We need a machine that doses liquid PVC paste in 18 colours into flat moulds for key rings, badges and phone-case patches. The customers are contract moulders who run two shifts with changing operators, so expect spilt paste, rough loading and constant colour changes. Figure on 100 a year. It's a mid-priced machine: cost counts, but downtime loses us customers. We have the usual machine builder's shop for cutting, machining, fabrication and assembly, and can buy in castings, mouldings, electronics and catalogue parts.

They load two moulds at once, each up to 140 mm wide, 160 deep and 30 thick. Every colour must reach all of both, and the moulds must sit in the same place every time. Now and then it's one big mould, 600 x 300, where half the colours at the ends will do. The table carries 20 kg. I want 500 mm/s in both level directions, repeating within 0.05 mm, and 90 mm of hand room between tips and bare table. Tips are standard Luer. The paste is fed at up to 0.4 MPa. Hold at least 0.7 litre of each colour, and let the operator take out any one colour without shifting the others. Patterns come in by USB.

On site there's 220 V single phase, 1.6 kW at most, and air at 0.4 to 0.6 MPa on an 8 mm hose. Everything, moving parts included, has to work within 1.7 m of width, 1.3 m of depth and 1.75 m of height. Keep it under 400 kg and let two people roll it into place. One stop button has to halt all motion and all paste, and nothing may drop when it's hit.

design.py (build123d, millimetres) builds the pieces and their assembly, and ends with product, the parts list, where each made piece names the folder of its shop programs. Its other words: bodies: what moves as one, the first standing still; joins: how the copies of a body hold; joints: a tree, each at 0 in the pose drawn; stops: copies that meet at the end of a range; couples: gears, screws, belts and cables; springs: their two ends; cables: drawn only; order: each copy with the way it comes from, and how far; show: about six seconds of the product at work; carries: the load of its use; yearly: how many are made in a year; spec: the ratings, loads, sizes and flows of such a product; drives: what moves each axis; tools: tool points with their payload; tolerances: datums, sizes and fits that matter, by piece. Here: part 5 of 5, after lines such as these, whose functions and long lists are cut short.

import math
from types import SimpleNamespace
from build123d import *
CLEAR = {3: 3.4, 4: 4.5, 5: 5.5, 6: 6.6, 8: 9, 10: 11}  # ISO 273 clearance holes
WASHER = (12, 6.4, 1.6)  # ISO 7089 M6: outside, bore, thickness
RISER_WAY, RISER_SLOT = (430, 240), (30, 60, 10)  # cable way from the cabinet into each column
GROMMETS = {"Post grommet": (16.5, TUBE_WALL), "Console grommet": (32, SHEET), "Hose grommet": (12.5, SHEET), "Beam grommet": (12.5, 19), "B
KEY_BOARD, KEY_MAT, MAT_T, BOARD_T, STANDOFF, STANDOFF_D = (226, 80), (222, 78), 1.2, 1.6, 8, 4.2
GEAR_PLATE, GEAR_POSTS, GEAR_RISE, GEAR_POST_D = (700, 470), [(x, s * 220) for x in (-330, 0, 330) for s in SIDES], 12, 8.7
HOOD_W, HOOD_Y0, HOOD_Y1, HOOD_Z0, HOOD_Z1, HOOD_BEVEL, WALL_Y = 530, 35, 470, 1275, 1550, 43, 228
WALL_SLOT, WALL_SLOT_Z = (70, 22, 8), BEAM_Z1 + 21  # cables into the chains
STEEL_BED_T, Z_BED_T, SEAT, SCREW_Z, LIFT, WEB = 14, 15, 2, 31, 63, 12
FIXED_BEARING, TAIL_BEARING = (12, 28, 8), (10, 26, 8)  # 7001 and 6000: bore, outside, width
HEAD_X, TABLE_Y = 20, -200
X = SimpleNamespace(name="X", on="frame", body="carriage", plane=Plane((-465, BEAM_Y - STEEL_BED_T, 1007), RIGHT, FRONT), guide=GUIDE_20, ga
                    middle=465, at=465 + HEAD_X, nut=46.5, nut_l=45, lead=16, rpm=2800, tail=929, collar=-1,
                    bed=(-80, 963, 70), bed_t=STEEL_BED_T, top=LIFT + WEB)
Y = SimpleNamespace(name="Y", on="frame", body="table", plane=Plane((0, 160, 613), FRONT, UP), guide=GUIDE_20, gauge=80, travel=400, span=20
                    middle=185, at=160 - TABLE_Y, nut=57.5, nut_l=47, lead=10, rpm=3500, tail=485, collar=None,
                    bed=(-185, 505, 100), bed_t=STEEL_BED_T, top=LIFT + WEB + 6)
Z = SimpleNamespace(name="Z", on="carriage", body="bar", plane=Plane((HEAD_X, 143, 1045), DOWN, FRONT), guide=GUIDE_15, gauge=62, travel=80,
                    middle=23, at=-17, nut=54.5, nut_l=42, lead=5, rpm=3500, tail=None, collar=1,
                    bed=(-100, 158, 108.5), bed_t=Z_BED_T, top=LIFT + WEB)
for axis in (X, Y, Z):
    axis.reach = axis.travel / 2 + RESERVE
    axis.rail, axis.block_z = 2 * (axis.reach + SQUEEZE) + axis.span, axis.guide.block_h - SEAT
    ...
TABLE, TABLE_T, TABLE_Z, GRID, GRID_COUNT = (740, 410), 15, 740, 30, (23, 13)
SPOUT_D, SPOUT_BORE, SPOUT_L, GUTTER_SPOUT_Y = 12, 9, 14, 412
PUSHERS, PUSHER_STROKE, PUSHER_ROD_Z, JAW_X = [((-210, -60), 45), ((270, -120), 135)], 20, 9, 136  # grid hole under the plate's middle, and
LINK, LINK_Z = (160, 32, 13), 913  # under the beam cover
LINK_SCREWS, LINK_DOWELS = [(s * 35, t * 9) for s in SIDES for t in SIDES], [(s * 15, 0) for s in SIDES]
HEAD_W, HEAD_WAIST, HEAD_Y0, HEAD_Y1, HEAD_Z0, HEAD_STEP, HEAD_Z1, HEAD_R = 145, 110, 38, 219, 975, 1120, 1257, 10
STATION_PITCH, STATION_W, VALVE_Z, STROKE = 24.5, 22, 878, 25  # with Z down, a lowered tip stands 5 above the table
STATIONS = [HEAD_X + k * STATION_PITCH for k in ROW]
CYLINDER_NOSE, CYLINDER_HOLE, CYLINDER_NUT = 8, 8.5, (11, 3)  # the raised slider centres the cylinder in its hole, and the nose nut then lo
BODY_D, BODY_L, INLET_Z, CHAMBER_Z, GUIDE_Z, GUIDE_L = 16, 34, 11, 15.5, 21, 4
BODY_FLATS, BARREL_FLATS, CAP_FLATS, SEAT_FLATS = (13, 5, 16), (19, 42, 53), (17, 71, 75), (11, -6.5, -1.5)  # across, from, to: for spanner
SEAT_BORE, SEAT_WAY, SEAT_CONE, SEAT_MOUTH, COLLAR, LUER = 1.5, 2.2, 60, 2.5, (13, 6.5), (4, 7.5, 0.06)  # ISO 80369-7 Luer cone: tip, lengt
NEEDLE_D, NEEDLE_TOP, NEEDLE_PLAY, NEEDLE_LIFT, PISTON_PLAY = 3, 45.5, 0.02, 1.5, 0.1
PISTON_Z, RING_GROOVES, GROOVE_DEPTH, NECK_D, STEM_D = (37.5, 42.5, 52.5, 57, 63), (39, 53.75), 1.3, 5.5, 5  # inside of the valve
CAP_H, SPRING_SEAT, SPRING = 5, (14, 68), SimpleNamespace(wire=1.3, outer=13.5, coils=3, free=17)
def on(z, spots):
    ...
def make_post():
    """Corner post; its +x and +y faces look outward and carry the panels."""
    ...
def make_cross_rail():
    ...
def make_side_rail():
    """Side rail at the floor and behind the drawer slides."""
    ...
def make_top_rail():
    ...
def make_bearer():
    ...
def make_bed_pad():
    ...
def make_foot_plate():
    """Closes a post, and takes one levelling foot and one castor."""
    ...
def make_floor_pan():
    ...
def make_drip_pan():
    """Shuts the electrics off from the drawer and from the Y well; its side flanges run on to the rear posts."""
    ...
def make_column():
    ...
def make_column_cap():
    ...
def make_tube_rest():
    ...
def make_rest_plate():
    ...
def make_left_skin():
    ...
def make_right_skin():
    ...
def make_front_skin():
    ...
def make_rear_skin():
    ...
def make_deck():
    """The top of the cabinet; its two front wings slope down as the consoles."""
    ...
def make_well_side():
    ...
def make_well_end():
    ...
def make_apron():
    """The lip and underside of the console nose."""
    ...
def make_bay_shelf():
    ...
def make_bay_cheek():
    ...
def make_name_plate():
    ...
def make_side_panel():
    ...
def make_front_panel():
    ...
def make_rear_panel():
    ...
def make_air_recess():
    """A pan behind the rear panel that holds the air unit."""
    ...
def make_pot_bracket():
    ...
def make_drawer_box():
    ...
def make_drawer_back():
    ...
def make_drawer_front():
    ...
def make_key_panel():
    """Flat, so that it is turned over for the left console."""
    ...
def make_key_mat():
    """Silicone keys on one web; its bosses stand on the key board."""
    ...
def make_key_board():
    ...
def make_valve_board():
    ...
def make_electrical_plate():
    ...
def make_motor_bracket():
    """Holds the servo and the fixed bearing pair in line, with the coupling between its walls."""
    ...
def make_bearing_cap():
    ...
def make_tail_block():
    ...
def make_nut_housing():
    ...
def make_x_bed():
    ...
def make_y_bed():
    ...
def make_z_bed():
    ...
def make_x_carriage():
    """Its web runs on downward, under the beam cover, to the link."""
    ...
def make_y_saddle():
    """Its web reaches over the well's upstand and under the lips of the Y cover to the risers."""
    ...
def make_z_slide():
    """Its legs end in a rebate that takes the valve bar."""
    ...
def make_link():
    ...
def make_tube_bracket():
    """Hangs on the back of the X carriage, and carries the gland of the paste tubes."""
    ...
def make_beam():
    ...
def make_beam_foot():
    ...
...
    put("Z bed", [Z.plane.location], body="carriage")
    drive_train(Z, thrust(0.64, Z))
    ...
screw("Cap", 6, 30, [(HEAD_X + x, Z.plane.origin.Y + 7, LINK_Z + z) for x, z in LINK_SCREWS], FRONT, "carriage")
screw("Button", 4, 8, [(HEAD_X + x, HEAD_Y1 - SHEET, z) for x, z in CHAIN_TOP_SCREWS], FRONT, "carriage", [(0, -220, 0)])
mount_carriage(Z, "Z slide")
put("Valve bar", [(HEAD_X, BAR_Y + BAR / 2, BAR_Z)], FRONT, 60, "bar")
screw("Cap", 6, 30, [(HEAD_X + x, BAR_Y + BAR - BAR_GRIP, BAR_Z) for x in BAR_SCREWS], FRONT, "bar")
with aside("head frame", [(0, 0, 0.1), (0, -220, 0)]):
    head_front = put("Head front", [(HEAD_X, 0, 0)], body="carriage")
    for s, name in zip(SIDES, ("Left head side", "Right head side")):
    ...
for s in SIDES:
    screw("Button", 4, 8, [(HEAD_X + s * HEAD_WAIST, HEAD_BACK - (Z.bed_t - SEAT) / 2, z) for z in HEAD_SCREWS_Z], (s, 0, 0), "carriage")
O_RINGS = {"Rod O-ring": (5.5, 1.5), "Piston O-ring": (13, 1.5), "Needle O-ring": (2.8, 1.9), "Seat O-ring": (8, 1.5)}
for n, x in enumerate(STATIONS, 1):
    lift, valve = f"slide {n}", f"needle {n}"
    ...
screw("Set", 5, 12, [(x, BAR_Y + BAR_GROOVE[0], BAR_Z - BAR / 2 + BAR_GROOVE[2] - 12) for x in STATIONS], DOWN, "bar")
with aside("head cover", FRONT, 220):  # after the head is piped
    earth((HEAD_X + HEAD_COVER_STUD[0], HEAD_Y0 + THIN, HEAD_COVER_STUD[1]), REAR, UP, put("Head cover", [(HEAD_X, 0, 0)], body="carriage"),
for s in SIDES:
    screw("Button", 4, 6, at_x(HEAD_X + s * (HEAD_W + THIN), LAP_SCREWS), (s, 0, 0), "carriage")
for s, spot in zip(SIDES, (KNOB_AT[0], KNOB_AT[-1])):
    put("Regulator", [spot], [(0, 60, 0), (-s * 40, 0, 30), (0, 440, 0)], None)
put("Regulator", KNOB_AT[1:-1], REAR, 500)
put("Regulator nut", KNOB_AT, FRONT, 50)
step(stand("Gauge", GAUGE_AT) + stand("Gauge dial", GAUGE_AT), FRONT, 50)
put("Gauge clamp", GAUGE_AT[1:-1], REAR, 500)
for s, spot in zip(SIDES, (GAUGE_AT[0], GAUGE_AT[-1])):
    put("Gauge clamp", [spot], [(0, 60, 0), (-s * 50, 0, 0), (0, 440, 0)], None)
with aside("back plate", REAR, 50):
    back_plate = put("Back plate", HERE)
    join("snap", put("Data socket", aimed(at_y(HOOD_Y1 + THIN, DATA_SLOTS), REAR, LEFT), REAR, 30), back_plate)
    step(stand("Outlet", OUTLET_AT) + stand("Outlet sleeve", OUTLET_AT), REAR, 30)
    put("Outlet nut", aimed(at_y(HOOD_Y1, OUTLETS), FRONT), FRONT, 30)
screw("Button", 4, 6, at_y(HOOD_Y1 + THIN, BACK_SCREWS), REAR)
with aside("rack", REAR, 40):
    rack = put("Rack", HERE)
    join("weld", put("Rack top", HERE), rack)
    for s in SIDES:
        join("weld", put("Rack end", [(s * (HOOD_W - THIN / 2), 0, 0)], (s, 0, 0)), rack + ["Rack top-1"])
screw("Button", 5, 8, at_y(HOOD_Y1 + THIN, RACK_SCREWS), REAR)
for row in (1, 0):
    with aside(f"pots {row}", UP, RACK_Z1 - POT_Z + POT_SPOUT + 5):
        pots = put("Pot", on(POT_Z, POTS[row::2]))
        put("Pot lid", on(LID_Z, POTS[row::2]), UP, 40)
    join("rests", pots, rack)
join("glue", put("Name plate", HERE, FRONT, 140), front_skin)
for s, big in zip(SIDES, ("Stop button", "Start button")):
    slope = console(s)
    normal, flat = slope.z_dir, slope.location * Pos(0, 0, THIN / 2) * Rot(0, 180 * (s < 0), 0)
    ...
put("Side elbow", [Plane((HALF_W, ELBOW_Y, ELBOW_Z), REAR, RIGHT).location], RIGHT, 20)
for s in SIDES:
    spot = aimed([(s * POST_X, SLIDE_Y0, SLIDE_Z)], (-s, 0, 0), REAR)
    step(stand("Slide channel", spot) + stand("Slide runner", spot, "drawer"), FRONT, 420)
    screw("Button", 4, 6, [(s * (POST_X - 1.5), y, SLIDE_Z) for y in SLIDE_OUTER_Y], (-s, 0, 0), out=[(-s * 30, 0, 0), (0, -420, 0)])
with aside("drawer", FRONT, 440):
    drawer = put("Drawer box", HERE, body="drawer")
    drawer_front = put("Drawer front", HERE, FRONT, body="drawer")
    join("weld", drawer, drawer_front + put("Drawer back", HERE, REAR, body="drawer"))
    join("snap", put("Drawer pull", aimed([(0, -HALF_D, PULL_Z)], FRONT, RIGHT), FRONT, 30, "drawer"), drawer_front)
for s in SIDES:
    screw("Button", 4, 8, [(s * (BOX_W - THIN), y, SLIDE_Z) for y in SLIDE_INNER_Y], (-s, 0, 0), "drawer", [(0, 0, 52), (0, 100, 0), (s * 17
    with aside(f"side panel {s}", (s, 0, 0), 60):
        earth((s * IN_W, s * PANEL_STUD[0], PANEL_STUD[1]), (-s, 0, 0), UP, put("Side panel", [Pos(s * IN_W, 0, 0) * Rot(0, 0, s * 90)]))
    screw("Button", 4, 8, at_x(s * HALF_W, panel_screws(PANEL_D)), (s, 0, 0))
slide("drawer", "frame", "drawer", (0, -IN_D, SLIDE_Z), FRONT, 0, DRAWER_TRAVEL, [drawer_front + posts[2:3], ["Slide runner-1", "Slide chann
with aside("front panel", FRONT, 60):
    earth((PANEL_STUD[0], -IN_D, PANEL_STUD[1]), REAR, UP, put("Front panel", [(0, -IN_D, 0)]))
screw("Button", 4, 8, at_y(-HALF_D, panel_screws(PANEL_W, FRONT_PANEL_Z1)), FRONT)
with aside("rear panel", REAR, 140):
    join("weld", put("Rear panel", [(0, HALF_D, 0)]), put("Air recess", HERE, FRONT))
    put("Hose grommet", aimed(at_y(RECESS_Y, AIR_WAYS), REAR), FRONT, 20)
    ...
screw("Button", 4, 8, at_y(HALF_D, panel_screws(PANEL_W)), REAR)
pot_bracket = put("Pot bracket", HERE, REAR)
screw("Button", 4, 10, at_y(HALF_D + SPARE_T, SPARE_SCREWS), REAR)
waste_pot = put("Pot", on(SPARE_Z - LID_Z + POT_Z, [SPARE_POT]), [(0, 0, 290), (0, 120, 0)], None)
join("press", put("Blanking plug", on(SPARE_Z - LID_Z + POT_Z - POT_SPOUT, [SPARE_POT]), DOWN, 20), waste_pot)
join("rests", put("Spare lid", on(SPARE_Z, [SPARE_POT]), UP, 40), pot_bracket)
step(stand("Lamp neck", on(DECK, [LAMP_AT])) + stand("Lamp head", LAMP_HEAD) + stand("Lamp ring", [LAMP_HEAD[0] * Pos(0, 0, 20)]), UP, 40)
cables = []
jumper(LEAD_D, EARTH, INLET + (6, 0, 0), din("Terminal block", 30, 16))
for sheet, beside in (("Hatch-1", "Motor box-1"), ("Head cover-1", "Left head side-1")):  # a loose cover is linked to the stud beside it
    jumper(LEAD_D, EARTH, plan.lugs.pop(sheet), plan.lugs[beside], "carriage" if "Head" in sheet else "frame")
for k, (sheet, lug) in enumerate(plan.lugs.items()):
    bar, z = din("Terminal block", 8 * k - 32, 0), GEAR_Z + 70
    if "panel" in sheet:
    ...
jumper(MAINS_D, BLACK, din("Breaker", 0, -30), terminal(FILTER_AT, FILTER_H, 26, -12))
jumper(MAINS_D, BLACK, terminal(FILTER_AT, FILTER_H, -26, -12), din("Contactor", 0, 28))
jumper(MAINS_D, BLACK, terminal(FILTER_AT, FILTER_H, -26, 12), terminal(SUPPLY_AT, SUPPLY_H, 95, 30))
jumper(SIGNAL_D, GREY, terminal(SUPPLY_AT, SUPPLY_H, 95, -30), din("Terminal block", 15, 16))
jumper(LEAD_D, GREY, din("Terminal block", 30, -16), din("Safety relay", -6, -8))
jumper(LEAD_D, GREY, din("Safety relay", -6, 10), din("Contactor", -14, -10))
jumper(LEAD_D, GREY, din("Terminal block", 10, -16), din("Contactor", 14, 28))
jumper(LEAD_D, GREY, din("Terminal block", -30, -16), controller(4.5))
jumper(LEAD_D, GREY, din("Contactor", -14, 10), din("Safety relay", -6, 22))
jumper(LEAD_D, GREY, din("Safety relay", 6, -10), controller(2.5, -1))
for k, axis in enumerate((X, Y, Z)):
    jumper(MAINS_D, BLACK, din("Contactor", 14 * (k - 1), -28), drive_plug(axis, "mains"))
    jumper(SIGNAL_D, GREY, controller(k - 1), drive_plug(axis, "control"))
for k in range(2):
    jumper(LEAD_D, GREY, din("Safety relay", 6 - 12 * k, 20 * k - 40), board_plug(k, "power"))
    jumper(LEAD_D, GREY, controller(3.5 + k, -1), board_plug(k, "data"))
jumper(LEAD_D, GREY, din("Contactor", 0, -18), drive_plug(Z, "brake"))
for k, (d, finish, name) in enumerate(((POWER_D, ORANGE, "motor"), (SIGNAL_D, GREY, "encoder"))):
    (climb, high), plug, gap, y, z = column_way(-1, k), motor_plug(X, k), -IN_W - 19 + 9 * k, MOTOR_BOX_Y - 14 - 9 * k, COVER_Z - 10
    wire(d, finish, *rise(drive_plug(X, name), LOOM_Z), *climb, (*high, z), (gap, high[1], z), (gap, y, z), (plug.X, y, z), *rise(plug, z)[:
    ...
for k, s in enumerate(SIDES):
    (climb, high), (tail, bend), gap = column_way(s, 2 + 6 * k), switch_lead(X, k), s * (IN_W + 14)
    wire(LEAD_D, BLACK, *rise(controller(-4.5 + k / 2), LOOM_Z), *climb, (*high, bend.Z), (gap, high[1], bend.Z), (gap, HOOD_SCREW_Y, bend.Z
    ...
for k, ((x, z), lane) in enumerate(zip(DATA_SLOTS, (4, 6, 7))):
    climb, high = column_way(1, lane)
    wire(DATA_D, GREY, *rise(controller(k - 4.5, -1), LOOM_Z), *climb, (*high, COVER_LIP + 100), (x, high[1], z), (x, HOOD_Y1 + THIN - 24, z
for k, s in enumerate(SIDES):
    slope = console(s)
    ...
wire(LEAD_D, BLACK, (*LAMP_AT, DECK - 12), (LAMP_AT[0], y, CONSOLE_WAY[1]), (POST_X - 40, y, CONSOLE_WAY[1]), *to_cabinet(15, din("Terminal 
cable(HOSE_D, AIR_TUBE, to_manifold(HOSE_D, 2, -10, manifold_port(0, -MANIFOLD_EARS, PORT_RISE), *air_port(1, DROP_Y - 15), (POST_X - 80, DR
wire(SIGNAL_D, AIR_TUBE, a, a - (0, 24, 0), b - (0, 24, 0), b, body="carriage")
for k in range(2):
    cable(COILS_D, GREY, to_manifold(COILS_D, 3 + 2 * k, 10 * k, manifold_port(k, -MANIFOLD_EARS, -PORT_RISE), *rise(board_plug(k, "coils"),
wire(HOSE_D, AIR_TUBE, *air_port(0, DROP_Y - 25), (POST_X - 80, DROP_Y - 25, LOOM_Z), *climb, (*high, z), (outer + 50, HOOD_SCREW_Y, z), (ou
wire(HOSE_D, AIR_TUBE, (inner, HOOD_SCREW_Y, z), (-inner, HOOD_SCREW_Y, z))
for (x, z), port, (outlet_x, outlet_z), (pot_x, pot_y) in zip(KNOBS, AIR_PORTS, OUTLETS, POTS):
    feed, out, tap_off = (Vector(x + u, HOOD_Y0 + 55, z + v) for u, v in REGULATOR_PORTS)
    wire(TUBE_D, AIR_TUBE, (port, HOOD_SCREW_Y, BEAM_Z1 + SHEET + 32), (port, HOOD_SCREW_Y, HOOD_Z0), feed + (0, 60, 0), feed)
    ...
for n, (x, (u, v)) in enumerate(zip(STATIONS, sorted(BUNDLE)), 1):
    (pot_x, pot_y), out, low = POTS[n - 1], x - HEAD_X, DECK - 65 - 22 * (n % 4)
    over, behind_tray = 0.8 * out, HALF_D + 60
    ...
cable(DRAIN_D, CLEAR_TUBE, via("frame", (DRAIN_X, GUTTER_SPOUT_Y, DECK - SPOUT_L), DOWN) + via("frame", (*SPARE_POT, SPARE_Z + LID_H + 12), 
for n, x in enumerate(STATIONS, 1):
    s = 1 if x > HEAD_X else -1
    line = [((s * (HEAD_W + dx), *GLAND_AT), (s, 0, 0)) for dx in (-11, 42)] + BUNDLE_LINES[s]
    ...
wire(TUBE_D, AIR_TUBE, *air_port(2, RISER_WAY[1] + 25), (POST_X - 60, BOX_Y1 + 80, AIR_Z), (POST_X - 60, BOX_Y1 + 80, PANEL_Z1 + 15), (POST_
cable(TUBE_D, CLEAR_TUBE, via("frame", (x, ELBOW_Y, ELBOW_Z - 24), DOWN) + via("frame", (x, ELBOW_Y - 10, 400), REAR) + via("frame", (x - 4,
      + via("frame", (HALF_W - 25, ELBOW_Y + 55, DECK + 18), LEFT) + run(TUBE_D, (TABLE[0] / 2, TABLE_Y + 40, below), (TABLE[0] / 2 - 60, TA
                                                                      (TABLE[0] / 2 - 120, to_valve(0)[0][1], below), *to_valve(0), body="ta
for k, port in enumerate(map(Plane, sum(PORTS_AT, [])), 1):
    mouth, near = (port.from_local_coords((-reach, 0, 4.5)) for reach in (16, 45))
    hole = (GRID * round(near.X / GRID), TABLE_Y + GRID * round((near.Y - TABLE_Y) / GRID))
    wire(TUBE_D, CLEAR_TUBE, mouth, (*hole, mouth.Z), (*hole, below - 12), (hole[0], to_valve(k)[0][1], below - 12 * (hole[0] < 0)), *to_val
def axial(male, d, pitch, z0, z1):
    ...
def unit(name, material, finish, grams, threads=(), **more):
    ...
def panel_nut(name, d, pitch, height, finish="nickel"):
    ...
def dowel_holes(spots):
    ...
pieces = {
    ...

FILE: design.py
    "Data socket": unit("USB panel socket 5 V with lead, snap-in 35 x 15", "PA6", "black plastic", 12),
    "Mains inlet": unit("three-pole mains inlet 250 V 16 A, M20 x 1.5", "PA6", "black plastic", 35, axial(True, 20, 1.5, 0, -12)),
    "Inlet nut": panel_nut("lock nut M20 x 1.5", 20, 1.5, 5),
}


def dose(n, x, y):
    """One colour: its needle is lowered and opened, traces a cavity, shuts and lifts."""
    return [{"move": {f"slide {n}": -STROKE}, "seconds": 0.2}, {"move": {f"needle {n}": NEEDLE_LIFT}, "seconds": 0.1},
            *({"move": {"X": x + u, "Y": y + v}, "seconds": 0.2} for u, v in ((25, 0), (25, 25), (0, 25), (0, 0))),
            {"move": {f"needle {n}": 0}, "seconds": 0.1}, {"move": {f"slide {n}": 0}, "seconds": 0.2}]


def copies(name, shape):
    return [place * shape for place in plan.places[name]]


if __name__ == "__main__":
    assembly = Compound(children=[
        *copies("Foot plate", make_foot_plate()),  # Foot plate
        *copies("Post", make_post()),  # Post
        *copies("Cross rail", make_cross_rail()),  # Cross rail
        *copies("Side rail", make_side_rail()),  # Side rail
        *copies("Floor pan", make_floor_pan()),  # Floor pan
        *copies("Drip pan", make_drip_pan()),  # Drip pan
        *copies("Top rail", make_top_rail()),  # Top rail
        *copies("Bearer", make_bearer()),  # Bearer
        *copies("Bed pad", make_bed_pad()),  # Bed pad
        *copies("Front skin", make_front_skin()),  # Front skin
        *copies("Deck", make_deck()),  # Deck
        *copies("Weld nut", make_nut(12, 19, 10)),  # Weld nut
        *copies("Clinch nut M4", make_clinch_nut(4, 7.9)),  # Clinch nut M4
        *copies("Well side", make_well_side()),  # Well side
        *copies("Well end", make_well_end()),  # Well end
        *copies("Bay cheek", make_bay_cheek()),  # Bay cheek
        *copies("Bay shelf", make_bay_shelf()),  # Bay shelf
        *copies("Apron", make_apron()),  # Apron
        *copies("Column", make_column()),  # Column
        *copies("Tube rest", make_tube_rest()),  # Tube rest
        *copies("Rest plate", make_rest_plate()),  # Rest plate
        *copies("Column cap", make_column_cap()),  # Column cap
        *copies("Rear skin", make_rear_skin()),  # Rear skin
        *copies("Left skin", make_left_skin()),  # Left skin
        *copies("Right skin", make_right_skin()),  # Right skin
        *copies("Foot nut", make_nut(16, 24, 14.8)),  # Foot nut
        *copies("Foot", make_foot()),  # Foot
        *copies("Foot pad", make_foot_pad()),  # Foot pad
        *copies("Castor", make_castor()),  # Castor
        *copies("Wheel", make_wheel()),  # Wheel
        *copies("Cap screw M8x16", make_cap_screw(8, 16)),  # Cap screw M8x16
        *copies("Plate standoff", make_bush(GEAR_POST_D, 6, GEAR_RISE)),  # Plate standoff
        *copies("Earth stud", make_stud()),  # Earth stud
        *copies("Earth lock washer", make_bush(10, 5.3, LUG_T)),  # Earth lock washer
        *copies("Earth lug", make_earth_lug()),  # Earth lug
        *copies("Earth nut", make_nut(5, 8, 4.7)),  # Earth nut
        *copies("Main switch", make_main_switch()),  # Main switch
        *copies("Deck grommet", make_slot_grommet(*RISER_SLOT)),  # Deck grommet
        *copies("Mains inlet", make_mains_inlet()),  # Mains inlet
        *copies("Post grommet", make_grommet(*GROMMETS["Post grommet"])),  # Post grommet
        *copies("Console grommet", make_grommet(*GROMMETS["Console grommet"])),  # Console grommet
        *copies("Inlet nut", make_nut(20, 26, 5)),  # Inlet nut
        *copies("Electrical plate", make_electrical_plate()),  # Electrical plate
        *copies("Board standoff", make_bush(STANDOFF_D, 3, STANDOFF)),  # Board standoff
        *copies("Servo drive", make_servo_drive()),  # Servo drive
        *copies("Power supply", make_power_supply()),  # Power supply
        *copies("Line filter", make_line_filter()),  # Line filter
        *copies("Controller", make_controller()),  # Controller
        *copies("DIN rail", make_din_rail()),  # DIN rail
        *copies("Button screw M4x6", make_button_screw(4, 6)),  # Button screw M4x6
        *copies("Breaker", make_din_unit("Breaker", 36, 82)),  # Breaker
        *copies("Contactor", make_din_unit("Contactor", 45, 77)),  # Contactor
        *copies("Safety relay", make_din_unit("Safety relay", 22.5, 100)),  # Safety relay
        *copies("Terminal block", make_din_unit("Terminal block", 75, 48)),  # Terminal block
        *copies("Valve board", make_valve_board()),  # Valve board
        *copies("Button screw M3x6", make_button_screw(3, 6)),  # Button screw M3x6
        *copies("Button screw M6x10", make_button_screw(6, 10)),  # Button screw M6x10
        *copies("Dowel", make_locating_pin(False)),  # Dowel
        *copies("Diamond pin", make_locating_pin(True)),  # Diamond pin
        *copies("Y bed", make_y_bed()),  # Y bed
        *copies("Y rail", make_rail(Y)),  # Y rail
        *copies("Cap screw M5x20", make_cap_screw(5, 20)),  # Cap screw M5x20
        *copies("Guide block 20", make_guide_block(X)),  # Guide block 20
        *copies("Bed grommet", make_grommet(*GROMMETS["Bed grommet"])),  # Bed grommet
        *copies("Home switch", make_axis_switch()),  # Home switch
        *copies("Limit switch", make_axis_switch()),  # Limit switch
        *copies("Cap screw M3x16", make_cap_screw(3, 16)),  # Cap screw M3x16
        *copies("Motor bracket", make_motor_bracket()),  # Motor bracket
        *copies("Cap screw M6x25", make_cap_screw(6, 25)),  # Cap screw M6x25
        *copies("Bearing 7001 outer ring", make_bush(FIXED_BEARING[1], 18.1, FIXED_BEARING[2])),  # Bearing 7001 outer ring
        *copies("Bearing 7001 inner ring", make_bush(17.5, *FIXED_BEARING[::2])),  # Bearing 7001 inner ring
        *copies("Bearing cap", make_bearing_cap()),  # Bearing cap
        *copies("Cap screw M4x12", make_cap_screw(4, 12)),  # Cap screw M4x12
        *copies("Y ball screw", make_ball_screw(Y)),  # Y ball screw
        *copies("Ball nut 1610", make_ball_nut(Y)),  # Ball nut 1610
        *copies("Nut housing", make_nut_housing()),  # Nut housing
        *copies("Buffer", make_buffer()),  # Buffer
        *copies("Lock nut", make_lock_nut()),  # Lock nut
        *copies("Tail block", make_tail_block()),  # Tail block
        *copies("Bearing 6000 outer ring", make_bush(TAIL_BEARING[1], 15.7, TAIL_BEARING[2])),  # Bearing 6000 outer ring
        *copies("Bearing 6000 inner ring", make_bush(15.1, *TAIL_BEARING[::2])),  # Bearing 6000 inner ring
        *copies("E-clip", make_e_clip()),  # E-clip
        *copies("Cap screw M6x50", make_cap_screw(6, 50)),  # Cap screw M6x50
        *copies("Coupling", make_coupling()),  # Coupling
        *copies("Servo motor", make_motor(MOTOR_L)),  # Servo motor
        *copies("Servo motor rotor", make_rotor()),  # Servo motor rotor
        *copies("Cap screw M5x16", make_cap_screw(5, 16)),  # Cap screw M5x16
        *copies("Cap screw M8x25", make_cap_screw(8, 25)),  # Cap screw M8x25
        *copies("Y saddle", make_y_saddle()),  # Y saddle
        *copies("Cap screw M5x35", make_cap_screw(5, 35)),  # Cap screw M5x35
        *copies("Y cover end", make_y_cover_end()),  # Y cover end
        *copies("Button screw M4x10", make_button_screw(4, 10)),  # Button screw M4x10
        *copies("Y cover", make_y_cover()),  # Y cover
        *copies("Gutter", make_gutter()),  # Gutter
        *copies("Trough end", make_trough_end()),  # Trough end
        *copies("Spout", make_spout()),  # Spout
        *copies("Riser", make_riser()),  # Riser
        *copies("Table", make_table()),  # Table
        *copies("Cap screw M8x55", make_cap_screw(8, 55)),  # Cap screw M8x55
        *copies("Purge tray", make_purge_tray()),  # Purge tray
        *copies("Back stop", make_back_stop()),  # Back stop
        *copies("Middle stop", make_middle_stop()),  # Middle stop
        *copies("Valve bracket", make_valve_bracket()),  # Valve bracket
        *copies("Clamp valve", make_clamp_valve()),  # Clamp valve
        *copies("Cap screw M6x16", make_cap_screw(6, 16)),  # Cap screw M6x16
        *copies("Thumb screw", make_thumb_screw()),  # Thumb screw
        *copies("Pusher plate", make_pusher_plate()),  # Pusher plate
        *copies("Washer M6", make_bush(*WASHER)),  # Washer M6
        *copies("Pusher", make_pusher()),  # Pusher
        *copies("Pusher rod", make_pusher_rod()),  # Pusher rod
        *copies("Pusher port", make_pusher_port()),  # Pusher port
        *copies("Pusher jaw", make_pusher_jaw()),  # Pusher jaw
        *copies("Cap screw M6x20", make_cap_screw(6, 20)),  # Cap screw M6x20
        *copies("Beam", make_beam()),  # Beam
        *copies("Beam foot", make_beam_foot()),  # Beam foot
        *copies("X bed", make_x_bed()),  # X bed
        *copies("X rail", make_rail(X)),  # X rail
        *copies("Beam grommet", make_grommet(*GROMMETS["Beam grommet"])),  # Beam grommet
        *copies("X ball screw", make_ball_screw(X)),  # X ball screw
        *copies("Ball nut 1616", make_ball_nut(X)),  # Ball nut 1616
        *copies("Stop collar", make_stop_collar()),  # Stop collar
        *copies("X carriage", make_x_carriage()),  # X carriage
        *copies("Tube bracket", make_tube_bracket()),  # Tube bracket
        *copies("Cap screw M10x25", make_cap_screw(10, 25)),  # Cap screw M10x25
        *copies("Hood face", make_hood_face()),  # Hood face
        *copies("Arch strip", make_arch_strip()),  # Arch strip
        *copies("Arch plate", make_arch_plate()),  # Arch plate
        *copies("Hood wall", make_hood_wall()),  # Hood wall
        *copies("Hood back", make_hood_back()),  # Hood back
        *copies("Clinch nut M5", make_clinch_nut(5, 8.7)),  # Clinch nut M5
        *copies("Left hood side", make_left_hood_side()),  # Left hood side
        *copies("Right hood side", make_right_hood_side()),  # Right hood side
        *copies("Wall grommet", make_slot_grommet(*WALL_SLOT)),  # Wall grommet
        *copies("Air block", make_air_block()),  # Air block
        *copies("Cap screw M5x30", make_cap_screw(5, 30)),  # Cap screw M5x30
        *copies("Beam cover", make_beam_cover()),  # Beam cover
        *copies("Motor box", make_motor_box()),  # Motor box
        *copies("Motor box end", make_motor_box_end()),  # Motor box end
        *copies("Hatch", make_hatch()),  # Hatch
        *copies("Chain lower run", make_chain_run(1, WALL_Y - EAR_T, CLEAR[4])),  # Chain lower run
        *copies("Chain upper run", make_chain_run(-1, HEAD_Y1, 4)),  # Chain upper run
        *copies("Chain bend", make_chain_bend()),  # Chain bend
        *copies("Link dowel", make_dowel(32)),  # Link dowel
        *copies("Link", make_link()),  # Link
        *copies("Z bed", make_z_bed()),  # Z bed
        *copies("Z rail", make_rail(Z)),  # Z rail
        *copies("Cap screw M4x20", make_cap_screw(4, 20)),  # Cap screw M4x20
        *copies("Guide block 15", make_guide_block(Z)),  # Guide block 15
        *copies("Z ball screw", make_ball_screw(Z)),  # Z ball screw
        *copies("Ball nut 1605", make_ball_nut(Z)),  # Ball nut 1605
        *copies("Brake motor", make_motor(BRAKE_MOTOR_L)),  # Brake motor
        *copies("Brake motor rotor", make_rotor()),  # Brake motor rotor

        *copies("Head tray", make_head_tray()),  # Head tray
        *copies("Manifold", make_manifold()),  # Manifold
        *copies("Cap screw M4x25", make_cap_screw(4, 25)),  # Cap screw M4x25
        *copies("Cap screw M6x30", make_cap_screw(6, 30)),  # Cap screw M6x30
        *copies("Button screw M4x8", make_button_screw(4, 8)),  # Button screw M4x8
        *copies("Z slide", make_z_slide()),  # Z slide
        *copies("Cap screw M4x35", make_cap_screw(4, 35)),  # Cap screw M4x35
        *copies("Valve bar", make_valve_bar()),  # Valve bar
        *copies("Head cover", make_head_cover()),  # Head cover
        *copies("Head front", make_head_front()),  # Head front
        *copies("Left head side", make_left_head_side()),  # Left head side
        *copies("Right head side", make_right_head_side()),  # Right head side
        *copies("Tube gland", make_tube_gland()),  # Tube gland
        *copies("Gland nut", make_nut(28, 33, 5)),  # Gland nut
        *copies("Holder", make_holder()),  # Holder
        *copies("Mini rail", make_mini_rail()),  # Mini rail
        *copies("Cap screw M3x8", make_cap_screw(3, 8)),  # Cap screw M3x8
        *copies("Mini block", make_mini_block()),  # Mini block
        *copies("Slider", make_slider()),  # Slider
        *copies("Thin nut", make_nut(4, 7, 2)),  # Thin nut
        *copies("Cylinder nut", make_nut(8, *CYLINDER_NUT)),  # Cylinder nut
        *copies("Lift cylinder", make_lift_cylinder()),  # Lift cylinder
        *copies("Lift rod", make_lift_rod()),  # Lift rod
        *copies("Flow control", make_flow_control()),  # Flow control
        *copies("Piston", make_piston()),  # Piston
        *copies("Needle", make_needle()),  # Needle
        *copies("Rod O-ring", make_o_ring(*O_RINGS["Rod O-ring"])),  # Rod O-ring
        *copies("Piston O-ring", make_o_ring(*O_RINGS["Piston O-ring"])),  # Piston O-ring
        *copies("Barrel", make_barrel()),  # Barrel
        *copies("Needle guide", make_needle_guide()),  # Needle guide
        *copies("Needle O-ring", make_o_ring(*O_RINGS["Needle O-ring"])),  # Needle O-ring
        *copies("Fluid body", make_fluid_body()),  # Fluid body
        *copies("Set screw M4x4", make_set_screw(4, 4)),  # Set screw M4x4
        *copies("Seat O-ring", make_o_ring(*O_RINGS["Seat O-ring"])),  # Seat O-ring
        *copies("Valve seat", make_valve_seat()),  # Valve seat
        *copies("Valve spring", make_valve_spring()),  # Valve spring
        *copies("Valve cap", make_valve_cap()),  # Valve cap
        *copies("Cap screw M4x16", make_cap_screw(4, 16)),  # Cap screw M4x16
        *copies("Set screw M5x6", make_set_screw(5, 6)),  # Set screw M5x6
        *copies("Air elbow", make_air_elbow()),  # Air elbow
        *copies("Paste fitting", make_straight_fitting()),  # Paste fitting
        *copies("Tip", make_tip()),  # Tip
        *copies("Set screw M5x12", make_set_screw(5, 12)),  # Set screw M5x12
        *copies("Regulator", make_regulator()),  # Regulator
        *copies("Regulator nut", make_regulator_nut()),  # Regulator nut
        *copies("Gauge", make_gauge()),  # Gauge
        *copies("Gauge dial", make_gauge_dial()),  # Gauge dial
        *copies("Gauge clamp", make_gauge_clamp()),  # Gauge clamp
        *copies("Back plate", make_back_plate()),  # Back plate
        *copies("Data socket", make_data_socket()),  # Data socket
        *copies("Outlet", make_outlet()),  # Outlet
        *copies("Outlet sleeve", make_outlet_sleeve()),  # Outlet sleeve
        *copies("Outlet nut", make_nut(12, 17, 4)),  # Outlet nut
        *copies("Rack", make_rack()),  # Rack
        *copies("Rack top", make_rack_top()),  # Rack top
        *copies("Rack end", make_rack_end()),  # Rack end
        *copies("Button screw M5x8", make_button_screw(5, 8)),  # Button screw M5x8
        *copies("Pot", make_pot()),  # Pot
        *copies("Pot lid", make_pot_lid()),  # Pot lid
        *copies("Name plate", make_name_plate()),  # Name plate
        *copies("Key panel", make_key_panel()),  # Key panel
        *copies("Key mat", make_key_mat()),  # Key mat
        *copies("Key board", make_key_board()),  # Key board
        *copies("Stop button", make_stop_button()),  # Stop button
        *copies("Button nut 22", make_nut(22, 26, 4)),  # Button nut 22
        *copies("Mode button", make_push_button(16)),  # Mode button
        *copies("Button nut 16", make_nut(16, 19, 3)),  # Button nut 16
        *copies("Start button", make_push_button(22)),  # Start button
        *copies("Side elbow", make_side_elbow()),  # Side elbow
        *copies("Slide channel", make_slide_channel()),  # Slide channel
        *copies("Slide runner", make_slide_runner()),  # Slide runner
        *copies("Drawer box", make_drawer_box()),  # Drawer box
        *copies("Drawer front", make_drawer_front()),  # Drawer front
        *copies("Drawer back", make_drawer_back()),  # Drawer back
        *copies("Drawer pull", make_drawer_pull()),  # Drawer pull
        *copies("Side panel", make_side_panel()),  # Side panel
        *copies("Weld stud", make_weld_stud()),  # Weld stud
        *copies("Front panel", make_front_panel()),  # Front panel
        *copies("Rear panel", make_rear_panel()),  # Rear panel
        *copies("Air recess", make_air_recess()),  # Air recess
        *copies("Hose grommet", make_grommet(*GROMMETS["Hose grommet"])),  # Hose grommet
        *copies("Air unit", make_air_unit()),  # Air unit
        *copies("Air bowl", make_air_bowl()),  # Air bowl
        *copies("Air gauge", make_air_gauge()),  # Air gauge
        *copies("Air inlet sleeve", make_bush(26, 20, 34)),  # Air inlet sleeve
        *copies("Inlet elbow", make_inlet_elbow()),  # Inlet elbow
        *copies("Pot bracket", make_pot_bracket()),  # Pot bracket
        *copies("Blanking plug", make_blanking_plug()),  # Blanking plug
        *copies("Spare lid", make_pot_lid(SPOUT_D, SPOUT_BORE, True)),  # Spare lid
        *copies("Lamp neck", make_lamp_neck()),  # Lamp neck
        *copies("Lamp head", make_lamp_head()),  # Lamp head
        *copies("Lamp ring", make_bush(50, 42, 38)),  # Lamp ring
    ])

product = {
    "name": "18-colour PVC dispensing machine",
    "yearly": 100,
    "pieces": pieces,
    "bodies": plan.bodies,
    "joins": plan.joins,
    "joints": plan.joints,
    "stops": plan.stops,
    "couples": plan.couples,
    "drives": plan.drives,
    "tools": [{"on": "Table-1", "at": (0, TABLE_Y, TABLE_Z), "payload_kg": 20},
              {"on": "Tip-9", "at": (STATIONS[8], 0, VALVE_Z + TIP_Z), "payload_kg": 0.05}],
    "springs": [{"copy": f"Valve spring-{n}", "from": [f"needle {n}", (x, 0, VALVE_Z + PISTON_Z[3])], "to": [f"slide {n}", (x, 0, VALVE_Z + SPRING_SEAT[1])]}
                for n, x in enumerate(STATIONS, 1)],
    # Supply: 220 V 10 A from the inlet through the main switch, the breaker and the filter. Two poles of the contactor feed the three servo drives
    #   (2.8 A, 8.4 A peak each). The power supply gives 24 V 14.6 A to the fused terminals, and from there to controller, lamp and stop circuit,
    #   through the safety relay to the valve boards, and through the contactor's third pole to the Z drive's brake output (0.3 A). Earth: frame, electrical plate, hood, beam cover, hatch, the head's sides and cover
    #   and each screwed panel have their own stud and wire.
    # X, Y, Z: one servo drive each, with a 4 x 0.75 mm2 motor cable and an encoder cable; Z's cable has two more cores for the brake, on the drive's brake output.
    #   Home and limit switches go to inputs of the controller. X's cables climb the columns; Z's go on through the left chain; Y's stay in the cabinet.
    # Patterns reach the controller through three USB sockets in the back plate, whose leads run down the right column.
    # 36 solenoids (24 V, 42 mA each): 18 outputs of each valve board, through a 20-core cable up the right column and through the right chain.
    # Stop button: its NC contacts drop the safety relay. One prompt contact cuts the valve boards, so that all valves shut and all needles rise.
    #   The other tells the controller, which halts its program and brakes X, Y and Z at 5 m/s2. After 0.3 s a delayed contact breaks the contactor's coil:
    #   the drives drop, and Z's brake holds. The start button sets the relay again, once the contactor's NC contact shows that it has dropped;
    #   the valve boards come up cleared, with their outputs off until the controller latches a new word. It scans keys and mode buttons through the key boards.
    # Heat: 110 W leave through the skins, 7 K warm, and through the slots in the floor; the supply has its own fan.
    # Air, 0.4 to 0.6 MPa: oil-free to the air blocks, 18 regulators, outlets and pots; lubricated to the two manifolds and the clamp valve.
    "cables": cables,
    "order": plan.steps,
    "tolerances": {"X carriage": dowel_holes((x, LINK_Z - X.plane.origin.Z + z, LIFT + WEB / 2) for x, z in LINK_DOWELS),
                   "Link": dowel_holes(on(LINK[2] / 2, LINK_DOWELS)),
                   "Z bed": dowel_holes((Z.plane.origin.Z - LINK_Z + z, x, -Z.bed_t / 2) for x, z in LINK_DOWELS)},
    "carries": [{"on": ["Table-1"], "newtons": 200}],
    "show": [{"move": {"left pusher": PUSHER_STROKE, "right pusher": PUSHER_STROKE, "X": -210, "Y": 90}, "seconds": 0.8},
             {"move": {"Z": -77}, "seconds": 0.4}, *dose(15, -210, 90), {"move": {"X": 190}, "seconds": 0.8}, *dose(5, 190, 90),
             {"move": {"Z": 0}, "seconds": 0.4}, {"move": {"X": 0, "Y": 0}, "seconds": 0.6},
             {"move": {"left pusher": 0, "right pusher": 0}, "seconds": 0.2}],
    "spec": {"size": [1230, 1150, 1550], "grams": 350000, "volts": 220, "watts": 1600,
             "loads": [{"in": "Fluid body-1", "bar": 4}, {"in": "Barrel-1", "bar": 6}],
             "flows": [{"of": "PVC paste", "bar": 4, "in": (STATIONS[0], BODY_FLATS[0] / 2, VALVE_Z + INLET_Z), "out": (STATIONS[0], 0, VALVE_Z - COLLAR[1]),
                        "open": {"needle 1": NEEDLE_LIFT}, "shut": {"needle 1": 0}, "bore": 0.6}]},
}
